**Background**

Many households have a pool with a flat or gently sloping floor, on which sand and leaves settle. They don't want to handle a hose or a trailing cable to clean it. They need a cordless robotic pool cleaner that is put into the water, works over the floor by itself, and is then lifted out, emptied and recharged. It is a cheap product for private buyers, so cost matters a great deal.

**Goals**

- Clean a floor of up to 100 m² on one charge, including slopes of up to 15°.
- Run for 2 hours at a rated power of 28 W, and recharge within 5 hours.
- Turn back at a wall unaided and return over fresh floor. The owner can adapt its path to the pool without tools.
- Hold back grit down to 0.2 mm.
- Open, empty and rinse without tools.
- Survive being lifted out by one hand, or by a hook on a pole, while still full of water. It should drain within 40 seconds.

**Constraints**

- Volume: 30,000 a year.
- Size: within a circle of 370 mm and a height of 240 mm, for the carton and the shelf.
- Mass: no more than 3.5 kg, dry.
- Environment: outdoors, in chlorinated water down to 5 m, with the electrical parts protected to IP68.
- Electrical safety: no more than 30 V DC anywhere in the machine.
- With the machine closed, no child's finger may reach a moving blade.
- It must not run out of the water.
- Processes and suppliers are open.

# The design

## What the floor, the slope and the lift ask

- **Coverage.** Two suction slots, one fore and one aft and offset sideways, can sweep 172 mm. A robot that wanders should cover the floor three times: 300 m² / (0.172 m × 120 min) = 15 m/min, or 0.25 m/s. With 0.04 m² of frontal area and a drag coefficient near 1, that takes 1.3 N.
- **Slope.** I estimate 3.1 kg dry and 7.4 N under water. At 15° that pulls back with 1.9 N; wheel friction makes it about 2.2 N.
- **Depth.** 5 m of water is 0.05 MPa.
- **Lift.** 3.1 kg plus about 5.8 litres of water gives close to 90 N on the handle.
- **Energy.** 28 W × 2 h = 56 Wh.

## Moving with the water it already pumps

| Question | Chosen | Alternative | Why the alternative loses |
|---|---|---|---|
| Drive | Two pumps, one jet each way | Driven wheels | At a friction of 0.3 they grip with 7.4 N × cos 15° × 0.3 = 2.1 N; the slope takes 1.9 N of it and leaves almost nothing for drag, and a pump is still needed |
| Reversing | Change pumps | One pump with a diverter | Saves a 185 g motor, but the diverter needs its own actuator and moving seal |
| Finding the wall | A fin laid back by drag | A timer | Set for a 10 m lane (40 s), it pushes at the wall for half the time in a 5 m pool |
| Battery | Six 18650 cells, 78 Wh | Three cells, 39 Wh | 1.4 hours |
| Dry space | One can | Separate pods | Every pod adds a joint and a sealed cable |

Water enters through the slots, passes two flaps into the bowl, rises through a flat screen and leaves through one outlet in the dome.

Each 36 mm impeller has five blades and needs about 0.04 N m at 4,100 rpm. That is 17 W at the shaft and about 26 W from the battery. The motor is rated for just 0.04 N m, so it has no continuous reserve. The seals' drag comes on top: it must be measured, and a stronger motor fitted if the rating is exceeded.

I estimate 69 L/min with a clean screen. Through a window of 27.4 × 16 mm, ρQ²/A gives 3 N. The jet points 21° upward, which leaves 2.8 N along the floor and presses the robot down with 1.1 N.

Each outlet flap stops at 60°, still 9° below level, so oncoming water can shut the idle one.

## A handle that feels the wall

The handle swings 35° each way. Two 21 g steel pins hang 22 mm below its pivots and right it: 2 × 0.18 N × 22 mm × sin 35° = 4.5 mN m. The polypropylene fin is lighter than water and adds about 1.6 mN m; the pivots' friction takes about 0.4 mN m.

Pins of 36 g would right it with 9 mN m, but the fin would then need 0.18 m/s to lie back, and a 15° slope leaves the robot only 0.17 m/s. Drag grows with the square of speed, so with the lighter pins 0.18 m/s × √(6.1 / 9) = 0.15 m/s is enough on the level. On a 15° climb the fin's stop lies 50° from the vertical, which takes 0.15 m/s × √(sin 50° / sin 35°) = 0.17 m/s.

A magnet in each socket's tail moves with the fin. A Hall sensor inside the can reads the nearer one through the wall, so nothing crosses the seal.

In the lift, 90 N acts at the middle of a bow with legs 177 mm apart. The pivots let each leg spread by only about 0.5 mm, so I take 0.6 of a plain beam's moment for the middle: 2,400 N mm, which a jerk can double. On an 11.5 × 5.6 mm section that would be 39 MPa, and polypropylene yields near 30 MPa. The middle is therefore 16 mm deep, which keeps it to 20 MPa.

## Steering without a steering motor

Two side wheels carry the robot. The end wheels stand 0.5 mm higher. The jet pushes well above the floor and tips the robot onto the leading end wheel, which then steers alone. Each end fork clicks by hand to straight or 15° either way. With one turned, the robot leaves on a curve and comes back straight, in a new lane.

## The dry can

Both motors, the pack and the boards share one can hung under the lid.

- **Cover joint.** A 3 mm O-ring sits in a 2.3 mm groove, a squeeze of 23%. At 5 m the water presses the cover on with about 580 N, so the twelve screws hold just the squeeze and the can's weight.
- **Shafts.** Each has two lip seals with grease between them. They are cheap, and they wear; how many hours they last must be found before release.
- **Ballast.** Without it the can weighs about as much as the water it displaces. Six steel plates add 5,270 mm² × 18 mm × 7.85 g/cm³ = 0.74 kg, low down, so that it lands on its wheels.
- **Heat.** Paste fills the play between each motor and its plastic tower. A thermal cut-out backs this up.
- **Leads.** All stay inside. The motors' and electrodes' leads have loops, so they can be plugged in with the cover held clear. Two electrodes sense water before a pump may start.
- **Leak.** A wet lithium pack can catch fire. Two bare gold tracks lie along the rim of the button's board, between its screws. About 20 ml of water bridges them, at a level 9 mm below the pack, and the controller then bars the pumps and charging until the can has been repaired. The tracks share the button's leads.

## Catching dirt and letting water go

The screen has about 370 cm² of mesh between its ribs, so water reaches it at 3 cm/s. The bowl below holds roughly 1.6 litres.

Lifted out, the robot drains through twelve slits in the collar round the can, then through a 0.7 mm gap of about 250 mm². Sand finer than that gap would leave with the water, so the screen's 180 micron mesh also covers the slits. Bare, they could be 2 mm wide. Only about a third of the mesh is open, so they are 10 mm wide, which is like 3.3 mm bare; the surplus makes up for friction in the fine holes.

## Pieces, materials and processes

At 30,000 a year, moulds pay for nearly every plastic piece.

| Pieces | Material | Process | What it asks of the shape |
|---|---|---|---|
| Chassis, lid | ABS | Injection moulding | Drafted walls; side pins for the latches' holes; the lid is fed through the hole that the dome hides |
| Dome, pump plate, outlet flaps | ABS | Injection moulding | Slides for the outlets; plate glued in, as its chambers can't be moulded closed |
| Can, cover | ABS | Injection moulding | Parted at the flange, so no seam crosses the O-ring's groove |
| Forks, sockets, troughs, inlet rings, cradle, button clamp | ABS | Injection moulding | Thick places cored |
| Filter frame and mesh | ABS, polyester fabric | Moulded onto die-cut mesh | Flat underside |
| Collar mesh | Polyester fabric | Die cut, ends welded | A strip with a slight arc, to suit the collar's draft |
| Handle, axles | PP | Injection moulding | Parted in the middle plane |
| Wheels, latches | Acetal (POM) | Injection moulding | Plain bores; a springing latch back |
| Impellers | PP-GF30 | Injection moulding | Open blades, drawn straight |
| Scrapers, inlet flaps | TPU | Injection moulding | Snap in without screws |
| Button | Silicone | Pressed | Flange is its own seal |
| Ballast | Mild steel S235 | Stamped, zinc plated | One outline, six plates |
| Contact pins | Phosphor bronze | Headed, gold plated | Collar inside the wall |
| Boards, pack pad | FR4, foam | Etched and placed; die cut | Flat outlines |

Motors, pack, seals, O-rings, magnets, steel pins and stainless screws are bought.

## Assembly and getting back in

The can is filled from above: button, ballast, pack, cradle, board. The cover follows with its motors, and the can is leak-tested before the impellers go on. The dome, the troughs that carry the handle's sockets, and the can are screwed to the lid. The collar's mesh is glued into the chassis; forks with their wheels, latches, scrapers and inlet flaps snap in.

The owner opens four latches and lifts out the screen. For repair, four screws release the can; the 36 mm impellers pass the 38.3 mm holes in the pump plate.

## Check against the brief

- **100 m² per charge:** to be tested. The sums give three passes.
- **15° slope:** to be tested. 2.8 N against 2.2 N leaves about 0.17 m/s uphill, and the fin needs all of that to lie back fully. The sensor's threshold must therefore be set short of the stop, but beyond the 15° that a resting fin leans on the slope, or the pins made lighter. A half-clogged screen may still slow the robot until it turns round early, and at a wall the fin must right itself in the currents that the jet stirs up.
- **2 hours at 28 W:** to be tested. Cells of 2.6 Ah would give 57.7 Wh / 28 W = 2.06 h when new, and ageing would take them below 2 hours. The pack therefore has dearer 3.5 Ah cells: aged to 80%, their 77.7 Wh still give 2.2 h.
- **Recharge in 5 hours:** to be tested with a 2 A charger; 7 Ah takes 3.5 h, which leaves 1.5 h for the taper.
- **Turning at walls, fresh lanes:** to be tested. Setting the path needs no tools: met.
- **0.2 mm grit:** to be tested. The 180 micron mesh catches it, and over the slits it keeps it in while the robot drains, but a little water gets past the mesh through the handle's troughs.
- **Tool-free emptying:** met. 1.6 litres fills quickly with leaves.
- **Lift when full:** to be tested. The latches must carry the full bowl, and a jerk can double their load and the bow's. How far the latches' 1.55 mm backs bend under it must be worked out first. The bow has a margin of about 1.5 even then.
- **Drained in 40 s:** to be tested with sand in the bowl; estimated at 30 s to the slits' sill with a clean mesh.
- **Size:** met, 330 mm across and about 215 mm high.
- **3.5 kg:** to be weighed; estimated at 3.1 kg.
- **Outdoors, in chlorinated water:** not shown. Chlorine attacks acetal, and sunlight ages ABS and polypropylene; stabilised grades must be chosen and aged in both.
- **5 m and IP68:** to be tested. The shaft seals are the weak point. If they let water in, the leak tracks bar the pumps and charging; that is to be tested too.
- **30 V:** met, 12.6 V at most.
- **Finger safety:** met; vanes in the outlets leave gaps under 5 mm.
- **No running in air:** to be tested, before a start with the electrodes and after a lift with the pump's current.
- **Cost:** not costed; pieces, moulds and assembly must be priced before moulds are ordered.

Two more points stay open. The motors' heat, about 9 W from the one running, must pass through plastic; their temperature over 2 hours has to be worked out, and the towers changed to metal if it is too high. The only stop button is underneath, and the buyer has yet to be asked whether that will do. When a running robot is lifted out, the electrodes, 25 mm below the pumps' inlets, stay wet for some seconds after the pump draws air. The controller therefore also stops a pump once its current has stayed below 1.2 A, half the usual 2.3 A, for half a second, and only the button starts either pump again. A badly clogged screen may stop it too. So would the air in a robot that is still filling, so a run begins only once the electrodes have been wet for 10 seconds.

## What holds up release

The leak tracks, the pump's stop in air and the lift with a full bowl are tested first, since a fault there could hurt someone or ruin the machine. The slope, with the fin's pins, and the draining follow in the pool. The motors' load and heat, the shaft seals' life and the plastics' ageing must be settled before release too.

design.py (build123d, millimetres) builds the pieces and their assembly, and ends with product, the parts list, where each made piece names the folder of its shop programs. Its other words: bodies: what moves as one, the first standing still; joins: how the copies of a body hold; joints: a tree, each at 0 in the pose drawn; after: joints that move first; holds_by: the pair that keeps a setting, or hand, or load; stops: copies that meet at the end of a range; rolls: how it runs on the floor; cables: drawn only; order: each copy with the way it comes from, and how far; show: about six seconds of the product at work; comes_out: pulls right out; along: threaded on before the wire is fixed; in_place: wound, tied or threaded where it sits; limbs: a latch, tab or flap that bends as part of its piece; yearly: how many are made in a year; spec: the ratings, loads, sizes and flows of such a product; turn: leaves its place by turning; drives: what moves each axis. Part 1 of 3:

FILE: design.py
"""Cordless jet-driven pool-floor cleaner. X runs along the handle's pivots, Y is the line of travel."""
import functools
from math import cos, degrees, log, radians, sin, tan

from build123d import *


WALL = 3  # lid and chassis
QUARTERS = (0, 90, 180, 270)
HALVES = (0, 180)
PILOT_D, CLEAR_D, BOSS_D = 2.3, 3.3, 6.4  # for ST2.9 tapping screws
PIN_D, PIN_L, PIN_GRIP_D, PIN_GRIP_L, PIN_RUN_D = 2, 36, 1.95, 10, 2.3  # an outlet flap grips its pin's knurl, and the pin turns in the dome's ears

# Chassis
BODY_R, JOINT_Z = 165, 60
BELLY_Z, BELLY_R, BILGE, BOWL_R = 10, 123, (143.5, 26.5), 152
FLANGE_Z, FLANGE_R, DECK_Z = 53, 163.5, 55.5
TONGUE_R, TONGUE_H, KEY_W = 163, 2.5, 6  # two keys let the lid on only with its jets in line with the wheels
COLLAR_R = 57.9
# Lifted out, the body drains through the collar's slits and the gap round the can: down to the filter in 15 s, to the sill in 30.
# The slits are wide because only a third of the mesh over them is open
COLLAR_BORE_R, COLLAR_WALL, DRAINS, DRAIN_W, DRAIN_SILL_Z = 59.6, 3, 12, 10, 17
WHEEL_AT, POCKET_R, POCKET_FLARE, POCKET_BLEND = 133, 31, 14, 1.5
SEAT_R, SEAT_TOP_Z = 23.5, 58
# The end wheels stand higher, so that the jet tips the robot onto the leading one, which alone steers.
# With one end fork turned it leaves a wall on a curve and comes back straight, in a new lane
END_WHEEL_LIFT = 0.5
STEM_D, STEM_BOSS_Z = 12, 74
PEG_AT, PEG_D, PEG_CATCH, STEER = 17, 3, 0.7, 15  # the peg that sets a fork's direction
SLOT_X, SLOT_L, SLOT_Y0, SLOT_Y1, SLOT_TOP_Y1 = 35, 102, 73, 95.5, 91.5
ROOF_Z, ROOF_TOP_Z, MOUTH_L, MOUTH_Y0, MOUTH_Y1 = 30, 32.5, 80, 78, 91
INLET_Y, INLET_Z, INLET_EYE_X, INLET_OPEN = 75.5, 34.1, 43.6, 60  # hinge of the inlet flap
SCRAPER_Y, SCRAPER_L, SCRAPER_T, SCRAPER_Z = 84, 101, 2.6, 3
SCRAPER_LEG_X0, SCRAPER_LEG_X1, SCRAPER_HOOK, SCRAPER_PLAY = 46.5, 49.3, 2.2, 0.2

# Latches
LATCHES = (45, 135, 225, 315)
LATCH_R, LATCH_Z, LATCH_W, LATCH_OPEN, LATCH_SWING = 158.3, 42, 26.6, 90, 198
LUG_Y, LUG_T = 13.6, 3
STUB_D, STUB_END, STUB_HOLE_D, STUB_FLATS, THROAT_W = 4, 18.4, 4.3, 3.5, 3.2
RECESS_W, RECESS_R, LEDGE_R, LEDGE_Z, BEAD_Z = 27.6, 143, 161.3, 62.2, 63.6
STEP_R, STEP_Z = 151.5, 67

# Wheels and forks
WHEEL_D, DISC_T, DRUM_D, WHEEL_W, HUB_L = 45, 4.2, 34, 18, 20
AXLE_Z, AXLE_D, AXLE_NECK_D, AXLE_BORE = WHEEL_D / 2, 7, 6, 7.3
CHEEK_X0, CHEEK_X1, CHEEK_R, SPOT_X, SPOT_D = 10.6, 14.6, 12, 14.2, 13
FORK_BASE_R, FORK_BASE_Z = 22, 52.5
BARB_W, BARB_R = 5, 6.65

# Lid
FACET_LOW, FACET_HIGH, LID_MID, CROWN = (163.1, 87), (154.7, 98.7), (115, 113.8), (76, 121.3)
CROWN_Z = CROWN[1]
LID_HOLE_R, SPIGOT_R = 66, 72
WELL_X, WELL_Z, WELL_LIP_Z, WELL_INNER_R = 80, 108, 110, 78
WELL_LOW, WELL_HIGH, WELL_HIGH_Z = (24, 26.5), (41.5, 32.5), 122
TOWERS = [(x, y) for x in (-50, 50) for y in (-30, 30)]  # screws of the dome
HANGER_R, HANGER_HOLE_D, HANGER_KEY_R = 80, 3.8, 85  # screws of the power unit, and the key that lets it in one way only
HOLD_DOWN_X, HOLD_DOWN_Y = 111.5, 24  # two ribs at each wheel hold the filter's notch down

# Dome, outlets and pumps
DOME_WALL, DOME_R, DOME_LIP_R, DOME_LIP_H, DOME_LEAN = 2.5, 75.2, 76.3, 1.7, 6
DOME_TOP_Z, DOME_CROWN_R, DOME_CORNER_R = 170, 230, 23
LIP_Y, LIP_Z, JET_ANGLE = 89.8, 128.8, 21
HOOD_W, HOOD_TOP_W, HOOD_H, HOOD_DEPTH, HOOD_BLEND = 36.6, 35.4, 36.5, 34, 2.5
HINGE_BACK, FLAP_W, FLAP_T = 2.9, 30.6, 2
FLAP_OPEN = 60  # clear of the jet and still 9 degrees below level, so that the oncoming water shuts the idle flap
WINDOW_W, WINDOW_H, WINDOW_Y, HOOD_BACK_Y = 28, 16, 58, 72.6
PUMP_Y, PLATE_Z, PLATE_T, GATE_FLAT_X = 28, 138, 2.5, 69
GUARDS, GUARD_PITCH, GUARD_Y = 4, 5.6, 59  # vanes in each outlet, with gaps under 5 that keep a child's finger from the impeller
PLATE_BOND = 0.1  # adhesive seals the plate's rim and walls to the dome
# The open impeller loads the motor to 26 W at 4,100 rpm: an estimated 69 L/min with a clean filter and 3 N of thrust, of which a 15 degree slope takes 2.2
IMPELLER_D, BLADES, BLADE_ANGLE, BLADE_START_R, BLADE_H, BLADE_T, HUB_D, HUB_DROP = 36, 5, 20, 11.8, 8.5, 1.5, 8, 1
# The inlet ring under the blades stands on its motor's tower, and pilots the power unit in the pump plate
EYE_D, INLET_RING_D, INLET_RING_PLAY, TIP_GAP, INLET_POST_R, INLET_PEG_D = 26, 38, 0.15, 0.6, 16.4, 2.6

# Handle and its pivots
HANDLE_T = 5.6
HANDLE_WEB, LEG_X, LEG_W, LEG_T, SOCKET_TOP_Z = 2.2, 88.5, 13, 6.8, 117.5
HANDLE_TIP = (112.8, 134)
HANDLE_BACK = [(113.8, 152), (109.8, 172), (102.5, 186), (92.2, 199), (79.5, 209), (57.5, 215), (30, 211.5), (0, 209.5)]
HANDLE_ARCH = [(96.5, 144), (82, 158), (65.6, 172.4), (48, 183), (22, 191.3), (0, 193.5)]
PANEL_ENDS = [(108.7, 140.5), (19, 194.6)]
PANEL_BACK = [(109.3, 155), (102, 178.5), (92.9, 191), (80.2, 200.7), (55, 206), (40, 203.2)]
PANEL_ARCH = [(92, 152), (82.2, 161.6), (65.4, 175.6), (52.9, 183), (38.2, 189.3)]
HANDLE_RIBS = [((99, 159), 39), ((92.3, 169.5), 39), ((84.6, 178.6), 40), ((75.2, 186.7), 42), ((64, 192.7), 45), ((52, 196), 51), ((42, 197.2), 55)]
TANG_W, TANG_T, TANG_Z, HANDLE_SCREW_Z = 9.5, 5.2, 97, 109
SOCKET_W, SOCKET_T, PAD_Y, SCREW_SEAT_Y = 16.4, 11.4, 9, 5
PIVOT_Z, PIVOT_D, SWING = 92, 7, 35
TROUGH_X0, TROUGH_X1, TROUGH_Z, TROUGH_WALL = 78.4, 104.1, 85, 2.4
TROUGH_SCREWS = [(91, -35), (91, 35)]
TROUGH_DRAIN = (8, 2)  # lets sand fall out under the pivot
# A magnet lies across each pivot, level with the Hall sensor: no field there with the fin upright, 1.2 mT either way at the stops.
# The sockets' tails stand clear of the can's flange, so that the power unit comes out by itself
MAGNET_X, MAGNET_Z, MAGNET_D, MAGNET_L = 70.5, 81.3, 6, 10
MAGNET_POT_H = 3  # epoxy over each magnet keeps the pool's water off its plating
# A weight under each pivot rights the fin with 6.1 mN m at its stops; water lays it back from 0.15 m/s
WEIGHT_X, WEIGHT_Z, WEIGHT_D, WEIGHT_L = 67.5, 70, 12, 24
TAIL_T, TAIL_W = 9.2, 17

# Power unit
CAN_R, CAN_WALL, CAN_TOP_Z, CAN_DRAFT = 57.2, 3.5, 103, 1
CAN_FLOOR_Z, COVER_TOP_Z = BELLY_Z + CAN_WALL, CAN_TOP_Z + CAN_WALL
SHOULDER_R = 61  # the can's shoulder shuts on the filter's inner rim, and the suction presses them together
CAN_FLANGE_R, CAN_FLANGE_Z, CAN_SCREW_R, CAN_LUG_H, CAN_LUGS = 65.2, 97, 67, 12, 12
SPIGOT_H, CAN_KEY_W = 7, 2  # the cover's spigot, and the key that clocks it
RING_BORE, RING_CORD, GROOVE_W, GROOVE_DEPTH = 120, 3, 3.8, 2.3  # O-ring 120 x 3 of 50 Shore A and its groove
BUTTON_D, BUTTON_FLANGE_D, BUTTON_FLANGE_T = 31, 38, 2.5
BUTTON_FACE_Z, BUTTON_SKIN, BUTTON_DISH_R = BELLY_Z + 0.8, 1.4, 12
CLAMP_SCREW_R, CLAMP_Z, CLAMP_T, CLAMP_SQUEEZE = 23.5, 20, 2, 0.5
BUTTON_FREE_R, BUTTON_GAP = 6, 0.4  # only the button's middle gives: 5 m of water press 3 N on a 5 N switch
PORT_R, PORT_ANGLE, PORT_W, PORT_L, PORT_TOP_Z, PORT_PITCH = 44.5, 199, 9.5, 14.5, 19, 7
CONTACT_D, CONTACT_L = 2.4, 6.5
# Each pin goes in from inside with its lead already soldered on; an O-ring seals it, and epoxy in a well holds it and seals it again
CONTACT_COLLAR_D, CONTACT_COLLAR_T, CONTACT_TAIL, PIN_RING_CORD, PIN_GLAND_D, PIN_GLAND_H = 4.6, 1.2, 6, 1, 4, 1.4
POT_W, POT_H, POT_WALL = 7.4, 7, 1.8
GLUE_GAP = 0.12
ELECTRODE_X, ELECTRODE_PITCH = 38, 16
BALLAST_R, BALLAST_HOLE_R, BALLAST_GAP, BALLAST_T, BALLAST_PLATES, BALLAST_BOSS_HOLE = 52.5, 28.5, 24, 3, 6, 9
BALLAST_TOP_Z = CAN_FLOOR_Z + BALLAST_PLATES * BALLAST_T
CRADLE_X, CRADLE_Y = 18, 38
CRADLE_SCREWS = [(-CRADLE_X, -CRADLE_Y), (-CRADLE_X, CRADLE_Y), (CRADLE_X, -CRADLE_Y), (CRADLE_X - 5, CRADLE_Y)]  # one is offset as a key
PACK_L, PACK_W, PACK_H, PAD_T, CELL_D = 68, 56, 37.5, 1, 18.7  # six sleeved 18650 cells
PACK_Z = BALLAST_TOP_Z + PAD_T
CRADLE_T, CRADLE_TOP_Z = 2, PACK_Z + PACK_H + 2
BOARD_R, BOARD_Z, BOARD_T, BOARD_NOTCH_R = 52, 79, 1.6, 20
BOARD_HOLE_D, BOARD_PILOT_D = 2.5, 1.75  # for ST2.2 screws
BOARD_SCREWS = [(-28, -22), (-28, 22), (28, -22), (28, 25)]  # one is offset as a key
# Sockets on the main board: the middle of their pins and the way that the row runs
SOCKETS = {"battery": (-35, 5, 90), "charger": (-35, -7, 90), "front motor": (-27.5, -32, 180), "rear motor": (-27.5, 32, 180), "button": (-2, 0, 180), "electrodes": (30, -33, 0)}
VH_PITCH = 3.96  # JST VH
HALL_AT = (48.5, 0)
BUTTON_WIRES_AT = (-11, 0)
BUTTON_BOARD_R, SWITCH_H = 27.5, 5
# 545-size motor: can 35.8 x 50, pilot 13, two M3 holes 25 apart, shaft 3.175
MOTOR_Z, MOTOR_D, MOTOR_L, MOTOR_PILOT_D, MOTOR_PILOT_H, MOTOR_HOLES = 127, 35.8, 50, 13, 2.8, 25
TOWER_WALL, TOWER_PLAY = 3.2, 0.3  # heat-conducting paste fills the play round each motor
SHAFT_D, SHAFT_L, SHAFT_FLAT, SHAFT_FLAT_L = 3.175, 22.6, 1.2, 8
SEAL_Z, SEAL_D, SEAL_H, SEALS, WASHER_T = 131.6, 10, 4, 2, 1  # two seals on each shaft, with grease between them

# Filter
FILTER_R, FILTER_HOLE_R, FILTER_NOTCH_R, FILTER_RIM, FILTER_T, MESH_T = 155, 58.8, 27, 10, 2.5, 0.3
GRIP_ANGLE, GRIP_W, GRIP_H = 31, 20, 14  # two tabs to lift it by; upside down they stand on the deck, and the lid won't shut

BASE = (Align.CENTER, Align.CENTER, Align.MIN)
TOP = (Align.CENTER, Align.CENTER, Align.MAX)
CUT = Mode.SUBTRACT


def polar(r, angle):
    return r * cos(radians(angle)), r * sin(radians(angle))


def lean(height, draft):
    """How far a drafted wall leans over its height."""
    return height * tan(radians(draft))


def turned_by(angles):
    return Locations(*[Rot(0, 0, a) for a in angles])


CAN_SCREWS = [polar(CAN_SCREW_R, 360 * (k + 0.5) / CAN_LUGS) for k in range(CAN_LUGS)]
HANGERS = [polar(HANGER_R, a) for a in LATCHES]
CLAMP_SCREWS = [polar(CLAMP_SCREW_R, PORT_ANGLE + a) for a in (60, 180, 300)]
PUMPS = [(0, -PUMP_Y), (0, PUMP_Y)]
MOTOR_SCREWS = [(x, y) for _, y in PUMPS for x in (-MOTOR_HOLES / 2, MOTOR_HOLES / 2)]
PORT = Rot(0, 0, PORT_ANGLE) * Pos(PORT_R, 0)
CONTACTS = [tuple((PORT * Pos(0, y)).position)[:2] for y in (-PORT_PITCH / 2, PORT_PITCH / 2)]
ELECTRODES = [(ELECTRODE_X, y) for y in (-ELECTRODE_PITCH / 2, ELECTRODE_PITCH / 2)]
# The floors of the two potting wells, with Z into the can
PORT_WELL = PORT * Pos(0, 0, PORT_TOP_Z + CAN_WALL)
ELECTRODE_WELL = Pos(ELECTRODE_X, 0, CAN_TOP_Z) * Rot(0, 180, 0)
INLET_PEGS = [polar(INLET_POST_R, a) for a in (90, 210, 330)]
WEIGHT_SEAT = Pos(WEIGHT_X, 0, WEIGHT_Z) * Rot(0, 90, 0)
HANDLE_SCREW = Pos(LEG_X, SCREW_SEAT_Y, HANDLE_SCREW_Z) * Rot(-90, 0, 0)
MAGNET_SEAT = Pos(MAGNET_X, -MAGNET_L / 2, MAGNET_Z) * Rot(-90, 0, 0)
MAGNET_POCKET = ((MAGNET_D + GLUE_GAP) / 2, MAGNET_D / 2 + 2 * GLUE_GAP, (MAGNET_L + TAIL_W) / 2)  # radii at floor and mouth, and depth
# The mouth of the front outlet: Y up its face, Z along the jet
MOUTH = Plane((0, -LIP_Y, LIP_Z), x_dir=(1, 0, 0), z_dir=(0, -cos(radians(JET_ANGLE)), sin(radians(JET_ANGLE))))
FLAP_HINGE = MOUTH.location * Pos(0, HOOD_H, -HINGE_BACK)


def rounds(places, z0, z1, d0, d1=None, mode=Mode.ADD):
    """Bosses, pins or holes along Z, d0 across at z0 and d1 at z1."""
    with Locations(*[(x, y, z0) for x, y in places]):
        if d1 is None:
            Cylinder(d0 / 2, z1 - z0, align=BASE, mode=mode)
        else:
            Cone(d0 / 2, d1 / 2, z1 - z0, align=BASE, mode=mode)


def outline(points, plane=Plane.XZ):
    with BuildSketch(plane) as sketch:
        Polygon(*points, align=None)
    return sketch.sketch


def turn(points, mode=Mode.ADD):
    """Revolves an outline of (r, z) about Z."""
    revolve(outline(points), Axis.Z, mode=mode)


def frustum(low, high, mode=Mode.ADD):
    """A drafted block between two rectangles (x0, x1, y0, y1, z)."""
    (x0, x1, y0, y1, z0), (u0, u1, v0, v1, z1) = sorted((low, high), key=lambda end: end[-1])
    with Locations(Pos(x0, y1, z0) * Rot(90, 0, 0)):
        Wedge(x1 - x0, z1 - z0, y1 - y0, u0 - x0, y1 - v1, u1 - x0, y1 - v0, align=None, mode=mode)


def notch(centre, r, z):
    """A U-shape round (centre, 0) that is open toward +X."""
    with BuildSketch(Plane.XY.offset(z)) as sketch:
        with BuildLine():
            ThreePointArc((centre, r), (centre - r, 0), (centre, -r))
            Polyline((centre, -r), (BODY_R + 15, -r), (BODY_R + 15, r), (centre, r))
        make_face()
    return sketch.sketch


# ---------------------------------------------------------------- chassis

def wheel_pocket(grow, z):
    """A half round whose sides flare out into the bowl's wall."""
    r, wide, flare = POCKET_R + grow, POCKET_R + POCKET_FLARE, POCKET_FLARE - grow
    with BuildSketch(Plane.XY.offset(z)) as sketch:
        with BuildLine():
            ThreePointArc((WHEEL_AT, r), (WHEEL_AT - r, 0), (WHEEL_AT, -r))
            for s in (-1, 1):
                RadiusArc((WHEEL_AT, s * r), (WHEEL_AT + flare, s * wide), -s * flare)
            Polyline((WHEEL_AT + flare, -wide), (BODY_R + 15, -wide), (BODY_R + 15, wide), (WHEEL_AT + flare, wide))
        make_face()
    return sketch.sketch


@functools.cache
def bowl(inset):
    """The chassis as a solid; with an inset, the room inside it."""
    deck = FLANGE_Z + inset * (DECK_Z - FLANGE_Z) / WALL
    top = JOINT_Z + 4 * inset
    with BuildPart() as part:
        with BuildSketch(Plane.XZ) as section:
            with BuildLine():
                bilge = ThreePointArc((BELLY_R - 0.3 * inset, BELLY_Z + inset), (BILGE[0] - 0.78 * inset, BILGE[1] + 0.62 * inset), (BOWL_R - inset, deck))
                rim = [(FLANGE_R - 0.8 * inset, deck), (BODY_R - 1.1 * inset, JOINT_Z)] + ([(BODY_R - 1.1 * inset, top)] if inset else [])
                Polyline(bilge @ 1, *rim, (0, top), (0, BELLY_Z + inset), bilge @ 0)
            make_face()
            if not inset:
                fillet(section.vertices().group_by(Axis.Y)[0].sort_by(Axis.X)[-1], 2 * POCKET_BLEND)
        revolve(axis=Axis.Z)
        grow = 0.9 * inset
        pocket = loft([wheel_pocket(grow + 0.1, BELLY_Z - 4), wheel_pocket(grow - 0.9, deck)], ruled=True, mode=Mode.PRIVATE)
        with turned_by(QUARTERS):
            add(pocket, mode=CUT)
        if not inset:
            rims = [e for e in part.edges(Select.LAST) if e.center().Z < FLANGE_Z - 1 and e.geom_type in (GeomType.BSPLINE, GeomType.CIRCLE)]
            fillet([e for e in rims if e.geom_type == GeomType.BSPLINE or e.radius < 2 * POCKET_R], POCKET_BLEND)
    return part.part


@functools.cache
def suction_slot(grow):
    """The hollow of one suction slot, or with grow its walls."""
    half = SLOT_L / 2 + grow
    with BuildPart() as part:
        frustum((SLOT_X - half, SLOT_X + half, SLOT_Y0 - grow, SLOT_Y1 + grow, BELLY_Z),
                (SLOT_X - half + 0.4, SLOT_X + half - 0.4, SLOT_Y0 + 0.4 - grow, SLOT_TOP_Y1 + grow, ROOF_Z + grow))
    return part.part


@functools.cache
def inlet_eye_window():
    # The eye for one stub of the inlet flap; the mould forms it through the roof
    with BuildPart() as part:
        with BuildSketch(Plane.YZ):
            with BuildLine():
                arch = ThreePointArc((-1.7, INLET_Z), (0, INLET_Z + 1.7), (1.7, INLET_Z))
                Polyline(arch @ 1, (1.8, ROOF_Z - 1), (-1.8, ROOF_Z - 1), arch @ 0)
            make_face()
        extrude(amount=2, both=True)
        frustum((-1.51, 1.51, -2, 2, ROOF_TOP_Z - 3.5), (-1, 1, -2, 2, ROOF_TOP_Z + 5), Mode.INTERSECT)
    return part.part


@functools.cache
def peg_slot():
    # The arc in which a fork's peg is set, with a hollow at each of its three settings
    with BuildSketch(Plane.XY.offset(DECK_Z - 1)) as sketch:
        SlotArc(Edge.make_three_point_arc(*[polar(PEG_AT - 0.3 - PEG_CATCH, 90 + a) for a in (-STEER, 0, STEER)]), PEG_D + 0.6)
        with Locations(*[polar(PEG_AT, 90 + a) for a in (-STEER, 0, STEER)]):
            Circle(PEG_D / 2 + 0.1)
    return Solid.extrude(sketch.sketch.face(), (0, 0, SEAT_TOP_Z - DECK_Z + 2))


# The front wheel has its disc toward -X, the other three toward +X
FORKS = [Pos(*polar(WHEEL_AT, a), END_WHEEL_LIFT if a % 180 else 0) * Rot(0, 0, 180 if a == 270 else 0) for a in QUARTERS]


@functools.cache
def latch_lugs():
    low = LATCH_Z - 4.4
    with BuildPart() as part:
        with BuildSketch(Plane.XZ) as side_view:
            Polygon((BOWL_R - 3, JOINT_Z), (BOWL_R - 2.5, 46), (LATCH_R - 4.8, low), (LATCH_R + 5.2, low), (LATCH_R + 5.9, JOINT_Z), align=None)
            fillet(side_view.vertices().group_by(Axis.Y)[0], 3)
        extrude(amount=LUG_Y + LUG_T, both=True)
        frustum((0, BODY_R, 0.25 - LUG_Y - LUG_T, LUG_Y + LUG_T - 0.25, low), (0, BODY_R, -LUG_Y - LUG_T, LUG_Y + LUG_T, JOINT_Z), Mode.INTERSECT)
        frustum((0, BODY_R, -LUG_Y - 0.2, LUG_Y + 0.2, low), (0, BODY_R, 0.1 - LUG_Y, LUG_Y - 0.1, JOINT_Z), CUT)
        add(bowl(WALL / 2), mode=CUT)
    return part.part


def make_chassis():
    sides, ends = ([polar(WHEEL_AT, a + b) for b in HALVES] for a in QUARTERS[:2])
    hook_hole = SCRAPER_LEG_X1 - SCRAPER_LEG_X0 + SCRAPER_HOOK + 2 * SCRAPER_PLAY
    with BuildPart() as part:
        add(bowl(0))
        turn([(TONGUE_R - 2, JOINT_Z), (TONGUE_R, JOINT_Z), (TONGUE_R - 0.1, JOINT_Z + TONGUE_H), (TONGUE_R - 2, JOINT_Z + TONGUE_H)])
        add(bowl(WALL), mode=CUT)
        with Locations(*[(s * TONGUE_R, 0, JOINT_Z) for s in (-1, 1)]):
            Box(8, KEY_W + 1.5, TONGUE_H, align=BASE, mode=CUT)
        # Collar round the power unit, with the slits that drain the bowl
        outside = COLLAR_BORE_R + COLLAR_WALL
        turn([(0, BELLY_Z + 1), (outside, BELLY_Z + 1), (outside - 0.4, DECK_Z), (0, DECK_Z)])
        turn([(0, BELLY_Z), (COLLAR_R, BELLY_Z), (COLLAR_R + 0.05, BELLY_Z + 2), (COLLAR_BORE_R, BELLY_Z + 4), (COLLAR_BORE_R + 0.4, DECK_Z), (0, DECK_Z)], CUT)
        with BuildPart(mode=Mode.PRIVATE) as slit:
            frustum((COLLAR_R, outside + 1, -DRAIN_W / 2, DRAIN_W / 2, DRAIN_SILL_Z), (COLLAR_R, outside + 1, -DRAIN_W / 2 - 0.4, DRAIN_W / 2 + 0.4, DECK_Z))
        with PolarLocations(0, DRAINS):
            add(slit.part, mode=CUT)
        with BuildPart(mode=Mode.PRIVATE) as gusset:
            frustum((outside - 1.5, COLLAR_R + 34, -0.95, 0.95, BELLY_Z + 2), (outside - 1.5, outside + 1, -0.6, 0.6, DECK_Z - 8))
        with turned_by(LATCHES):
            add(gusset.part)
        # Seats of the forks
        for places, lift in ((sides, 0), (ends, END_WHEEL_LIFT)):
            rounds(places, DECK_Z, SEAT_TOP_Z + lift, 2 * SEAT_R + 5, 2 * SEAT_R + 4.6)
            rounds(places, FLANGE_Z, DECK_Z + lift, 2 * SEAT_R, 2 * SEAT_R - 0.4, CUT)
            rounds(places, SEAT_TOP_Z + lift, STEM_BOSS_Z + lift, STEM_D + 5, STEM_D + 4.6)
            rounds(places, DECK_Z + lift, STEM_BOSS_Z + lift, STEM_D + 0.5, STEM_D + 0.15, CUT)
        rounds(sides, DECK_Z, DECK_Z + 0.7, STEM_D + 1.8, STEM_D + 0.4, CUT)
        # The end forks' stems have room to spring aside as the peg clicks to its next hollow
        rounds(ends, DECK_Z + END_WHEEL_LIFT, STEM_BOSS_Z - 2, STEM_D + 0.4 + 2 * PEG_CATCH, STEM_D + 0.1, CUT)
        with Locations(FORKS[1], FORKS[3]):
            add(peg_slot(), mode=CUT)
        rounds([(x, y) for x in (-WHEEL_AT, WHEEL_AT) for y in (-PEG_AT, PEG_AT)], DECK_Z, SEAT_TOP_Z, PEG_D + 0.2, mode=CUT)
        # Suction slots with their mouths, the scrapers' holes and the inlet flaps' eyes
        with turned_by(HALVES):
            add(suction_slot(ROOF_TOP_Z - ROOF_Z) & bowl(WALL / 2))
            with Locations(*[(SLOT_X + s * INLET_EYE_X, INLET_Y, ROOF_TOP_Z) for s in (-1, 1)]):
                with BuildPart(mode=Mode.PRIVATE) as eye:
                    frustum((-1.3, 1.3, -3.6, 3.6, 0), (-1, 1, -3.2, 3.2, 5))
                add(eye.part)
            add(suction_slot(0), mode=CUT)
            with Locations(*[(SLOT_X + s * INLET_EYE_X, INLET_Y) for s in (-1, 1)]):
                add(inlet_eye_window(), mode=CUT)
            with Locations((SLOT_X, (MOUTH_Y0 + MOUTH_Y1) / 2, ROOF_Z)):
                Box(MOUTH_L, MOUTH_Y1 - MOUTH_Y0, 3, align=BASE, mode=CUT)
            with Locations(*[(SLOT_X + s * (SCRAPER_LEG_X1 + SCRAPER_PLAY - hook_hole / 2), SCRAPER_Y, ROOF_Z) for s in (-1, 1)]):
                Box(hook_hole, SCRAPER_T + 0.3, 3, align=BASE, mode=CUT)
        # Latch stations: the rim steps back between two lugs
        with BuildPart(mode=Mode.PRIVATE) as wall:
            frustum((LEDGE_R - 2.6, LEDGE_R, -LUG_Y - 2, LUG_Y + 2, DECK_Z - 1), (LEDGE_R - 2.4, LEDGE_R, -LUG_Y - 1.9, LUG_Y + 1.9, JOINT_Z))
        with BuildPart(mode=Mode.PRIVATE) as gap:
            frustum((LEDGE_R - 0.6, BODY_R + 2, -LUG_Y - 0.2, LUG_Y + 0.2, LATCH_Z - 4.4), (LEDGE_R - 0.1, BODY_R + 2, 0.1 - LUG_Y, LUG_Y - 0.1, JOINT_Z))
            frustum((LEDGE_R - 4, BODY_R + 2, -LUG_Y - 4, LUG_Y + 4, JOINT_Z), (LEDGE_R - 4, BODY_R + 2, -LUG_Y - 4.2, LUG_Y + 4.2, JOINT_Z + 3))
        with turned_by(LATCHES):
            add(wall.part)
            add(gap.part, mode=CUT)
            add(latch_lugs())
            with Locations((LATCH_R, 0, LATCH_Z)):
                Cylinder(STUB_HOLE_D / 2, 2 * (LUG_Y + LUG_T), rotation=(90, 0, 0), mode=CUT)
            # The latch snaps in from below; both lugs are open
            frustum((LATCH_R - 2.2, LATCH_R + 2.2, -STUB_END, STUB_END, LATCH_Z - 4.4), (LATCH_R - THROAT_W / 2, LATCH_R + THROAT_W / 2, -STUB_END, STUB_END, LATCH_Z - 1.4), CUT)
    return part.part


LATCH_SECTION = [(0, -0.3), (0, -2.2), (3.4, -2.2), (6.2, 1), (6.2, 21), (2.6, 24.6), (-3.8, 24.6), (-3.8, 21.4), (-3.55, 20.8), (-3, 20.8), (-2.1, 21.8), (4.65, 21.8), (4.65, 2), (2.6, -0.3)]
HOOK_ROOT, HOOK_LIFT = (5.4, 6), 10  # above this the latch springs as its hook rides over the lid's bead


def make_latch():
    """Z is the stubs' axis, X points outward and Y up."""
    with BuildPart() as part:
        for z, draft in ((-LATCH_W / 2, 0.1), (LATCH_W / 2, -0.15)):
            with BuildSketch(Plane.XY.offset(z)) as section:
                Polygon(*LATCH_SECTION, align=None)
                offset(amount=draft, kind=Kind.INTERSECTION)
                # Both inside corners of the springing back
                fillet(section.vertices().filter_by_position(Axis.X, 4, 5), 1)
        loft(ruled=True)
        # The rod that ends in both stubs, thickest at the parting
        rounds([(0, 0)], -LATCH_W / 2, STUB_END, STUB_D + 0.4, STUB_D - 0.18)
        rounds([(0, 0)], -STUB_END, -LATCH_W / 2, STUB_D - 0.1, STUB_D)
        ends = part.edges().group_by(Axis.Z)
        fillet(ends[0] + ends[-1], 1.6)
        # Two flats let each stub snap through its lug's throat, and only with the latch half open
        with turned_by(HALVES):
            for side in (-1, 1):
                frustum((-2, 2, STUB_FLATS / 2 + 0.03, 3, side * LATCH_W / 2), (-2, 2, STUB_FLATS / 2 - 0.05, 3, side * STUB_END), CUT)
    return part.part


def barb_window():
    # Lets the mould form the underside of a barb of the fork's stem
    with BuildPart() as part:
        frustum((-BARB_W / 2 - 0.9, BARB_W / 2 + 0.9, 4.4, 9, FORK_BASE_Z - 1), (-BARB_W / 2, BARB_W / 2, 5.3, 7.6, STEM_BOSS_Z + 0.2))
    return part.part


def make_fork():
    with BuildPart() as part:
        rounds([(0, 0)], FORK_BASE_Z, DECK_Z, 2 * FORK_BASE_R)
        with BuildSketch(Plane.YZ):
            with BuildLine():
                end = ThreePointArc((-CHEEK_R, AXLE_Z), (0, AXLE_Z - CHEEK_R), (CHEEK_R, AXLE_Z))
                Polyline(end @ 1, (CHEEK_R + 0.5, FORK_BASE_Z), (-CHEEK_R - 0.5, FORK_BASE_Z), end @ 0)
            make_face()
        blank = extrude(amount=CHEEK_X1 + 1, mode=Mode.PRIVATE)
        with BuildPart(mode=Mode.PRIVATE) as cheek:
            frustum((CHEEK_X0 + 0.1, CHEEK_X1 - 0.1, -14, 14, AXLE_Z - CHEEK_R - 1), (CHEEK_X0 - 0.3, CHEEK_X1 + 0.3, -14, 14, FORK_BASE_Z))
            add(blank, mode=Mode.INTERSECT)
            frustum((CHEEK_X1 - 1, CHEEK_X1 + 0.7, -0.9, 0.9, AXLE_Z + 9), (CHEEK_X1 - 1, CHEEK_X1 + 2.4, -1.2, 1.2, FORK_BASE_Z))
            with Locations(Plane.YZ.offset(SPOT_X) * Pos(0, AXLE_Z)):
                Cylinder(SPOT_D / 2, 2, align=BASE, mode=CUT)
        with turned_by(HALVES):
            add(cheek.part)
        with Locations(Plane.YZ * Pos(0, AXLE_Z)):
            Cylinder(AXLE_NECK_D / 2 + 0.08, SPOT_X, align=BASE, mode=CUT)
            Cylinder(AXLE_D / 2 + 0.1, SPOT_X, align=TOP, mode=CUT)
        # Split stem with two barbs
        stem_top = STEM_BOSS_Z + 4
        rounds([(0, 0)], DECK_Z, stem_top, STEM_D + 0.2, STEM_D - 0.25)
        barb = extrude(outline([(4.5, STEM_BOSS_Z + 0.2), (BARB_R, STEM_BOSS_Z + 0.2), (BARB_R - 0.05, STEM_BOSS_Z + 1), (5.3, stem_top), (4.5, stem_top)], Plane.YZ), BARB_W / 2 - 0.1, both=True, mode=Mode.PRIVATE)
        with turned_by(HALVES):
            add(barb)
            add(barb_window(), mode=CUT)
        rounds([(0, 0)], DECK_Z, stem_top, 6.2, 6.7, CUT)
        frustum((-7, 7, -1.9, 1.9, DECK_Z + 1.5), (-7, 7, -2.2, 2.2, stem_top), CUT)
        # Setting peg
        rounds([(0, PEG_AT)], DECK_Z, SEAT_TOP_Z + 1.5, PEG_D, PEG_D - 0.1)
    return part.part


def make_wheel():
    """Z is the axle; the thin rolling disc is on the +Z side."""
    disc_z, drum_r, hub_r = WHEEL_W / 2 - DISC_T / 2, DRUM_D / 2, 5.9
    with BuildPart() as part:
        with BuildSketch(Plane.XZ):
            Polygon((AXLE_BORE / 2 + 0.1, HUB_L / 2), (hub_r - 0.1, HUB_L / 2), (hub_r, disc_z), (drum_r - 0.4, disc_z), (drum_r, WHEEL_W / 2),
                    (WHEEL_D / 2 - DISC_T / 2, WHEEL_W / 2), (WHEEL_D / 2 - DISC_T / 2, WHEEL_W / 2 - DISC_T), (drum_r + 0.1, WHEEL_W / 2 - DISC_T),
                    (drum_r - 0.1, -WHEEL_W / 2), (drum_r - 2, -WHEEL_W / 2), (drum_r - 2.2, disc_z - 2.2), (hub_r + 0.2, disc_z - 2.2),
                    (hub_r, -HUB_L / 2), (AXLE_BORE / 2 + 0.1, -HUB_L / 2), (AXLE_BORE / 2, 0), align=None)
            with Locations((WHEEL_D / 2 - DISC_T / 2, disc_z)):
                Circle(DISC_T / 2)
        revolve(axis=Axis.Z)
        with BuildPart(mode=Mode.PRIVATE) as spoke:
            frustum((hub_r - 0.5, drum_r - 1, -0.55, 0.55, 1 - WHEEL_W / 2), (hub_r - 0.5, drum_r - 1, -0.7, 0.7, disc_z - 2))
        with PolarLocations(0, 6):
            add(spoke.part)
    return part.part


def make_axle():
    """A headed pin along X whose split, pointed end snaps through the fork."""
    r, neck, catch = AXLE_D / 2, AXLE_NECK_D / 2, SPOT_X + 0.3
    with BuildPart() as part:
        revolve(outline([(-SPOT_X - 2.6, 0), (-SPOT_X - 2.6, 4.2), (-SPOT_X - 2, 5), (-SPOT_X, 5), (-SPOT_X, r), (CHEEK_X0 - 0.4, r), (CHEEK_X0 - 0.2, neck),
                         (catch, neck), (catch, r), (catch + 1.5, r), (catch + 6, 1.5), (catch + 6, 0)], Plane.XY), Axis.X)
        for side in (-1, 1):
            frustum((CHEEK_X0 - 5, catch + 7, -0.65, 0.65, 0), (CHEEK_X0 - 5.1, catch + 7, -0.75, 0.75, side * 4), CUT)
            # Flats let the barbs pass the hole when the split closes
            frustum((catch, catch + 7, -4, 4, side * 2.4), (catch - 0.05, catch + 7, -4, 4, side * 4), CUT)
            # Cored from both sides to an even wall
            frustum((1 - SPOT_X, CHEEK_X0 - 7, -0.7, 0.7, side * 0.9), (0.9 - SPOT_X, CHEEK_X0 - 6.9, -0.8, 0.8, side * 4), CUT)
    return part.part


def make_scraper():
    half, bar_z, top = SCRAPER_L / 2, SCRAPER_Z + 9, ROOF_TOP_Z + 5
    tip, heel = SCRAPER_LEG_X1 + SCRAPER_PLAY + SCRAPER_HOOK, SCRAPER_LEG_X0 - SCRAPER_HOOK - 1.6
    with BuildPart() as part:
        with BuildSketch(Plane.XZ):
            Polygon((0, bar_z), (half, bar_z), (half, bar_z + 8), (SCRAPER_LEG_X1, bar_z + 9), (SCRAPER_LEG_X1, ROOF_TOP_Z + 0.1), (tip, ROOF_TOP_Z + 0.1), (tip, ROOF_TOP_Z + 2),
                    (SCRAPER_LEG_X1 - 0.3, top), (SCRAPER_LEG_X0, top), (SCRAPER_LEG_X0, ROOF_Z - 0.1), (heel, ROOF_Z - 0.1), (heel, ROOF_Z - 1.5), (SCRAPER_LEG_X0 - 0.5, ROOF_Z - 4),
                    (SCRAPER_LEG_X0 - 0.5, bar_z + 7), (0, bar_z + 7), align=None)
            mirror(about=Plane.YZ)
        extrude(amount=SCRAPER_T / 2, both=True)
        frustum((-half, half, -0.5, 0.5, SCRAPER_Z), (-half, half, -0.9, 0.9, bar_z))
    return part.part


def make_inlet_flap():
    # X is its hinge; the tail lands on the slot's roof when it is wide open
    under, half = ROOF_TOP_Z - INLET_Z, INLET_EYE_X - 1.6
    with BuildPart() as part:
        with Locations((0, 0, under)):
            Box(2 * half, MOUTH_Y1 + 2 - INLET_Y, -under, align=(Align.CENTER, Align.MIN, Align.MIN))
        Cylinder(1.5, 2 * INLET_EYE_X + 5.5, rotation=(0, 90, 0))
        with Locations(Rot(-INLET_OPEN, 0, 0) * Pos(0, 0, under)):
            Box(2 * half, 4.4, -under, align=(Align.CENTER, Align.MAX, Align.MIN))
    return part.part


@functools.cache
def filter_outline(inset):
    with BuildSketch() as sketch:
        Circle(FILTER_R - inset)
        with turned_by(QUARTERS):
            add(notch(WHEEL_AT, FILTER_NOTCH_R + inset, 0), mode=CUT)
        fillet([v for v in sketch.vertices() if abs(Vector(v).length - FILTER_R + inset) < 0.01], 14 - inset)
        Circle(FILTER_HOLE_R + inset, mode=CUT)
    return sketch.sketch


def make_filter_frame():
    # A notched ring with four spokes, moulded onto the mesh
    with BuildPart() as part:
        with BuildSketch():
            add(filter_outline(0))
            add(filter_outline(FILTER_RIM), mode=CUT)
            with PolarLocations((FILTER_R + FILTER_HOLE_R) / 2, 4, LATCHES[0]):
                Rectangle(FILTER_R - FILTER_HOLE_R - 4, 6)
        extrude(amount=FILTER_T)
        with BuildSketch(Plane.XY.offset(FILTER_T)):
            add(filter_outline(3))
            add(filter_outline(5), mode=CUT)
            Circle(FILTER_HOLE_R + FILTER_RIM, mode=CUT)
            Circle(SHOULDER_R + 0.2)
            with PolarLocations((FILTER_R + FILTER_HOLE_R) / 2 - 1, 4, LATCHES[0]):
                Rectangle(FILTER_R - FILTER_HOLE_R - 5, 2)
            Circle(FILTER_HOLE_R, mode=CUT)
        extrude(amount=JOINT_Z - DECK_Z - FILTER_T)
        rounds([(0, 0)], 0, JOINT_Z - DECK_Z, 2 * FILTER_HOLE_R + 0.01, 2 * FILTER_HOLE_R + 0.2, CUT)
        with BuildPart(mode=Mode.PRIVATE) as grip:
            frustum((FILTER_R - 5.6, FILTER_R - 2.9, -GRIP_W / 2, GRIP_W / 2, FILTER_T), (FILTER_R - 5.3, FILTER_R - 3.2, 1 - GRIP_W / 2, GRIP_W / 2 - 1, FILTER_T + GRIP_H))
            fillet(grip.edges().group_by(Axis.Z)[-1].filter_by(Axis.X), 4)
        with PolarLocations(0, 2, GRIP_ANGLE):
            add(grip.part)
        add(make_filter_mesh(), mode=CUT)
    return part.part


def make_filter_mesh():
    # Woven polyester, 180 micron
    with BuildPart() as part:
        extrude(filter_outline(FILTER_RIM / 2 + 1), MESH_T)
    return part.part


def make_collar_mesh():
    # The same mesh, glued inside the collar over its slits; the filter's rim shuts on its upper edge
    r = COLLAR_BORE_R - GLUE_GAP / 2
    with BuildPart() as part:
        turn([(r - MESH_T, BELLY_Z + 4), (r, BELLY_Z + 4), (r + 0.4, DECK_Z), (r + 0.4 - MESH_T, DECK_Z)])
    return part.part


# ---------------------------------------------------------------- lid, dome and handle

@functools.cache
def lid_body(inset):
    """The lid as a solid; with an inset, the room inside it."""
    with BuildPart() as part:
        with BuildSketch(Plane.XZ) as section:
            with BuildLine():
                top = ThreePointArc((FACET_HIGH[0] - 0.65 * inset, FACET_HIGH[1] - 0.8 * inset), (LID_MID[0] - 0.27 * inset, LID_MID[1] - 0.96 * inset), (CROWN[0], CROWN_Z - inset))
                Polyline(top @ 1, (0, CROWN_Z - inset), (0, JOINT_Z), (BODY_R - inset, JOINT_Z), (FACET_LOW[0] - inset, FACET_LOW[1] - 0.34 * inset), top @ 0)
            make_face()
            if not inset:
                fillet(section.vertices().filter_by_position(Axis.Y, FACET_LOW[1] - 1, FACET_HIGH[1] + 1), 3)
        revolve(axis=Axis.Z)
        r, floor = RECESS_W / 2 + 0.9 * inset, JOINT_Z - 1 if inset else LEDGE_Z
        recess = loft([notch(RECESS_R + RECESS_W / 2, r, floor), notch(RECESS_R + RECESS_W / 2, r + 0.6, 110)], ruled=True, mode=Mode.PRIVATE)
        with turned_by(LATCHES):
            add(recess, mode=CUT)
        if not inset:
            fillet([e for e in part.edges() if e.center().Z > LEDGE_Z + 1 and e.geom_type in (GeomType.BSPLINE, GeomType.HYPERBOLA)], 0.8)
    return part.part


@functools.cache
def handle_well(grow, bottom):
    """The funnel round a handle socket, or with grow its wall."""
    with BuildPart() as part:
        for z in (bottom, WELL_HIGH_Z):
            share = (z - WELL_LIP_Z + 0.8 * grow) / (WELL_HIGH_Z - WELL_LIP_Z)
            with BuildSketch(Plane.XY.offset(z)), Locations((WELL_X, 0)):
                Ellipse(*[low + (high - low) * share + 0.8 * grow for low, high in zip(WELL_LOW, WELL_HIGH)])
        loft(ruled=True)
        rounds([(0, 0)], WELL_Z - 1, WELL_HIGH_Z + 1, 2 * (WELL_INNER_R - grow) + 0.6, 2 * (WELL_INNER_R - grow), CUT)
        corners = [e for e in part.edges() if e.bounding_box().size.Z > 10 and abs(e.center().Y) > 10]
        fillet(corners, 3 + grow)
    return part.part

def make_lid():
    screw_top = PLATE_Z - 2.5
    trough_screws = [(s * x, s * y) for x, y in TROUGH_SCREWS for s in (-1, 1)]
    with BuildPart() as part:
        add(lid_body(0))
        add(lid_body(WALL), mode=CUT)
        # Gussets that stiffen the wall and hold the filter down
        with BuildPart(mode=Mode.PRIVATE) as gusset:
            frustum((FILTER_R - 7, BODY_R, -0.55, 0.55, JOINT_Z), (FILTER_R - 22, BODY_R, -0.95, 0.95, 105))
            add(lid_body(WALL / 2), mode=Mode.INTERSECT)
        with PolarLocations(0, 8, 22.5):
            add(gusset.part)
        with BuildPart(mode=Mode.PRIVATE) as hold_downs:
            for y in (-HOLD_DOWN_Y, HOLD_DOWN_Y):
                frustum((HOLD_DOWN_X, BODY_R, y - 0.5, y + 0.5, JOINT_Z), (HOLD_DOWN_X - 0.5, BODY_R, y - 1, y + 1, LID_MID[1]))
            add(lid_body(WALL / 2), mode=Mode.INTERSECT)
        with turned_by(QUARTERS):
            add(hold_downs.part)
        add(lid_rebate(), mode=CUT)
        # Ledge of each latch: a step at the back, and the bead that the hook snaps over
        with BuildPart(mode=Mode.PRIVATE) as ledge:
            across = RECESS_W / 2 + 0.5
            extrude(outline([(LATCH_R - 2.2, LEDGE_Z), (LATCH_R - 1.2, BEAD_Z), (LATCH_R + 0.8, BEAD_Z), (LEDGE_R, LEDGE_Z)]), across, both=True)
            step = outline([(RECESS_R - 1, LEDGE_Z), (RECESS_R - 1, STEP_Z), (STEP_R - 0.2, STEP_Z), (STEP_R, LEDGE_Z)])
            extrude(step, across, both=True)
            fillet(ledge.edges().filter_by(Axis.Y).group_by(Axis.Z)[-1].sort_by(Axis.X)[-1], 1.2)
            add(notch_prism(), mode=Mode.INTERSECT)
        with turned_by(LATCHES):
            add(ledge.part)
            add(step_coring(), mode=CUT)
            with Locations((LEDGE_R, 0, JOINT_Z)):
                Box(6, RECESS_W - 0.02, LEDGE_Z - JOINT_Z, align=(Align.MIN, Align.CENTER, Align.MIN), mode=CUT)
        # Wells of the handle, each with two bearing caps that reach down to the pivot
        with turned_by(HALVES):
            add(handle_well(WALL, WELL_Z) & lid_body(WALL / 2))
            add(handle_well(0, WELL_LIP_Z), mode=CUT)
            add(Solid.extrude(handle_well(0, WELL_LIP_Z).faces().sort_by(Axis.Z)[0], (0, 0, WELL_Z - WELL_LIP_Z - 1)), mode=CUT)
            add(bearing_caps())
        # Seat of the dome and the towers for its screws
        turn([(SPIGOT_R - 2, CROWN_Z), (SPIGOT_R + 0.3, CROWN_Z), (SPIGOT_R - 0.3, CROWN_Z + 2.5), (SPIGOT_R - 1.8, CROWN_Z + 2.5)])
        with BuildSketch(Plane.XY.offset(CROWN_Z)) as hole:
            Circle(LID_HOLE_R)
            with Locations(*TOWERS):
                Circle(10, mode=CUT)
        extrude(amount=-WALL, mode=CUT)
        # Room for the scar of the dome's gate, whichever way round it goes on
        with turned_by(HALVES), Locations((DOME_LIP_R - 0.3, 0, CROWN_Z)):
            Box(3.2, 12, 0.6, align=(Align.MAX, Align.CENTER, Align.MAX), mode=CUT)
        rounds(TOWERS, CROWN_Z, PLATE_Z, 12.4, 11.4)
        rounds(TOWERS, CROWN_Z - WALL, screw_top, 8, 7, CUT)
        rounds(TOWERS, screw_top, PLATE_Z, CLEAR_D, mode=CUT)
        # Bosses for the power unit and the troughs
        for places, low, high in ((HANGERS, COVER_TOP_Z, 119), (trough_screws, WELL_Z, 117)):
            rounds(places, low, high, BOSS_D, BOSS_D + 0.3)
            rounds(places, low, high - 1.2, PILOT_D + 0.02, PILOT_D - 0.2, CUT)
        with BuildPart(mode=Mode.PRIVATE) as key:
            frustum((HANGER_KEY_R, HANGER_KEY_R + 4, -0.8, 0.8, CAN_TOP_Z), (HANGER_KEY_R - 0.2, HANGER_KEY_R + 7, -0.95, 0.95, 118))
        with turned_by(LATCHES[:1]):
            add(key.part)
    return part.part


def lid_rebate():
    # Room for the chassis' tongue, between the latches
    with BuildPart() as part:
        turn([(BODY_R - 4, JOINT_Z), (TONGUE_R + 0.55, JOINT_Z), (TONGUE_R + 0.4, JOINT_Z + TONGUE_H + 0.4), (BODY_R - 4, JOINT_Z + TONGUE_H + 0.4)])
        with PolarLocations(BODY_R, 4, LATCHES[0]):
            Box(20, RECESS_W + 6, 2 * BODY_R, mode=CUT)
        with PolarLocations(BODY_R, 2):
            Box(20, KEY_W, 2 * BODY_R, mode=CUT)
    return part.part


def notch_prism():
    return Solid.extrude(notch(RECESS_R + RECESS_W / 2, RECESS_W / 2 + 1, LEDGE_Z).face(), (0, 0, STEP_Z - LEDGE_Z + 1))


@functools.cache
def step_coring():
    # Keeps the wall even under the step of a latch's recess
    top, centre = STEP_Z - 2.2, RECESS_R + RECESS_W / 2
    with BuildPart() as part:
        rounds([(centre, 0)], JOINT_Z, top, RECESS_W - 0.2, RECESS_W - 0.5)
        frustum((RECESS_R - 1, STEP_R - 2.2, -RECESS_W, RECESS_W, JOINT_Z), (RECESS_R - 1, STEP_R - 2.4, -RECESS_W, RECESS_W, top), Mode.INTERSECT)
    return part.part


def bearing_caps():
    # Two ribs that close the trough's notches over the pivot
    half = PIVOT_D / 2
    with BuildPart() as part:
        for x0 in (TROUGH_X0 - TROUGH_WALL - 0.1, TROUGH_X1 + 0.1):
            x1 = x0 + TROUGH_WALL - 0.1
            frustum((x0 + 0.2, x1 - 0.2, -half, half, PIVOT_Z + 2.2), (x0, x1, -half - 0.8, half + 0.8, WELL_Z))
        with Locations((LEG_X, 0, PIVOT_Z)):
            Cylinder(half + 0.2, 40, rotation=(0, 90, 0), mode=CUT)
    return part.part


@functools.cache
def dome_body(inset):
    """The dome without its outlets, run on below its rim; with an inset, the room inside it."""
    low, top = CROWN_Z - 10, DOME_TOP_Z - inset
    with BuildPart() as part:
        with BuildSketch(Plane.XZ) as section:
            Polygon((0, low), (DOME_R - inset + lean(CROWN_Z - low, DOME_LEAN), low), (DOME_R - inset - lean(top - CROWN_Z, DOME_LEAN), top), (0, top), align=None)
            with Locations((0, DOME_TOP_Z + 0.02 - DOME_CROWN_R)):
                Circle(DOME_CROWN_R - inset, mode=Mode.INTERSECT)
            fillet(section.vertices().filter_by(lambda v: v.X > 20 and v.Y > CROWN_Z + 1), DOME_CORNER_R - inset)
        revolve(axis=Axis.Z)
    return part.part


@functools.cache
def hood():
    with BuildPart() as part:
        for back in (0, HOOD_DEPTH):
            with BuildSketch(MOUTH.offset(-back)) as face:
                low = -lean(back, 0.7)
                side = HOOD_W / 2 - low * (HOOD_W - HOOD_TOP_W) / 2 / HOOD_H
                Polygon((-side, low), (side, low), (HOOD_TOP_W / 2, HOOD_H), (-HOOD_TOP_W / 2, HOOD_H), align=None)
                fillet(face.vertices().group_by(Axis.Y)[0], 3)
        loft(ruled=True)
    return part.part


@functools.cache
def hood_ears():
    with BuildPart() as part:
        with BuildSketch(Plane(FLAP_HINGE.position, x_dir=MOUTH.z_dir, z_dir=(-1, 0, 0))):
            Circle(HINGE_BACK)
            Polygon((0, 0), polar(HINGE_BACK, 115), (-7.5, 0), align=None)
            Rectangle(20, 10, align=(Align.CENTER, Align.MAX), mode=CUT)
        extrude(amount=HOOD_TOP_W / 2, both=True)
        Box(FLAP_W + 0.7, 2 * BODY_R, 4 * BODY_R, mode=CUT)
    return part.part


@functools.cache
def hood_room():
    """Open from above through the sloping mouth: the flap's recess, the room of its knuckle and the hood behind it."""
    half = WINDOW_W / 2 + 0.2
    with BuildPart() as part:
        frustum((-half, half, -LIP_Y, -HOOD_BACK_Y - 0.7, CROWN_Z), (-half - 0.45, half + 0.45, -LIP_Y, -HOOD_BACK_Y, DOME_TOP_Z))
        with Locations(MOUTH * Pos(0, 3.8)):
            Box(HOOD_W, HOOD_H, 2 * HOOD_DEPTH, align=(Align.CENTER, Align.MIN, Align.CENTER), mode=Mode.INTERSECT)
        add(dome_body(0), mode=CUT)
        with BuildSketch(MOUTH.offset(-FLAP_T)), Locations((0, 2.3)):
            RectangleRounded(FLAP_W + 0.7, HOOD_H + 4, 1.5, align=(Align.CENTER, Align.MIN))
        extrude(amount=FLAP_T + 1)
        with Locations(FLAP_HINGE * Pos(0, -3.2, -3)):
            Box(FLAP_W + 0.7, 9.5, 4, align=(Align.CENTER, Align.MIN, Align.MIN))
    return part.part


@functools.cache
def outlet_window():
    # From a pump's volute through the dome's wall into the hood
    with BuildPart() as part:
        with BuildSketch(Plane.XZ.offset(WINDOW_Y)), Locations((0, PLATE_Z + PLATE_T)):
            RectangleRounded(WINDOW_W - 0.6, WINDOW_H, 1.5, align=(Align.CENTER, Align.MIN))
        with BuildSketch(Plane.XZ.offset(WINDOW_Y + 70)), Locations((0, PLATE_Z + PLATE_T - 0.7)):
            RectangleRounded(WINDOW_W + 0.8, WINDOW_H + 1.4, 2.2, align=(Align.CENTER, Align.MIN))
        loft(ruled=True)
    return part.part


def make_dome():
    with BuildPart() as part:
        add(dome_body(0))
        with turned_by(HALVES):
            add(hood())
        fillet(new_edges(dome_body(0), *[Rot(0, 0, a) * hood() for a in HALVES], combined=part.part), HOOD_BLEND)
        split(bisect_by=Plane.XY.offset(CROWN_Z))
        turn([(0, CROWN_Z), (DOME_LIP_R, CROWN_Z), (DOME_LIP_R - 0.2, CROWN_Z + DOME_LIP_H - 0.6), (DOME_R - 1, CROWN_Z + DOME_LIP_H + 1.4), (0, CROWN_Z + DOME_LIP_H + 1.4)])
        with turned_by(HALVES):
            add(hood_ears())
        add(dome_body(DOME_WALL), mode=CUT)
        with turned_by(HALVES):
            add(hood_room(), mode=CUT)
            add(outlet_window(), mode=CUT)
            with Locations(FLAP_HINGE):
                Cylinder(PIN_RUN_D / 2, HOOD_W, rotation=(0, 90, 0), mode=CUT)
        # Screw bosses
        with BuildPart(mode=Mode.PRIVATE) as bosses:
            rounds(TOWERS, PLATE_Z + PLATE_T, DOME_TOP_Z, BOSS_D - 0.3, BOSS_D + 0.3)
            add(dome_body(DOME_WALL / 2), mode=Mode.INTERSECT)
            rounds(TOWERS, PLATE_Z + PLATE_T, PLATE_Z + 21, PILOT_D + 0.02, PILOT_D - 0.3, CUT)
        add(bosses.part)
    return part.part


def make_outlet_flap():
    """X is its hinge, Z the way that it opens; two tabs land on the hood when it is wide open."""
    face, tab_w = HINGE_BACK, 4.2
    with BuildPart() as part:
        with BuildSketch(Plane.XY.offset(face - FLAP_T)) as plate:
            with Locations((0, -2.6)):
                Rectangle(FLAP_W, HOOD_H - 5.3, align=(Align.CENTER, Align.MAX))
            fillet(plate.vertices().group_by(Axis.Y)[0], 1.5)
        extrude(amount=FLAP_T)
        Cylinder(2.5, FLAP_W, rotation=(0, 90, 0))
        extrude(outline([(-2.5, 0), (0, 0), (0, face - 1), (-3, face - 1), (-3, face - FLAP_T), (-2.5, face - FLAP_T)], Plane.YZ), FLAP_W / 2, both=True)
        tab = outline([(-2.7, face - FLAP_T), (0, face - FLAP_T), (0, 0), (3.9, -lean(3.9, 90 - FLAP_OPEN)), (4, face - 1.1), (3, face), (-2.7, face)], Plane.YZ)
        tab = extrude(tab, tab_w / 2, both=True, mode=Mode.PRIVATE)
        with Locations(*[(s * (FLAP_W - tab_w) / 2, 0) for s in (-1, 1)]):
            add(tab)
        with Locations(Rot(0, 90, 0), Rot(0, -90, 0)):
            Cylinder(PIN_GRIP_D / 2, PIN_GRIP_L / 2, align=BASE, mode=CUT)
            with Locations((0, 0, PIN_GRIP_L / 2)):
                Cone(PIN_GRIP_D / 2, PIN_RUN_D / 2 + 0.1, (FLAP_W - PIN_GRIP_L) / 2, align=BASE, mode=CUT)
    return part.part
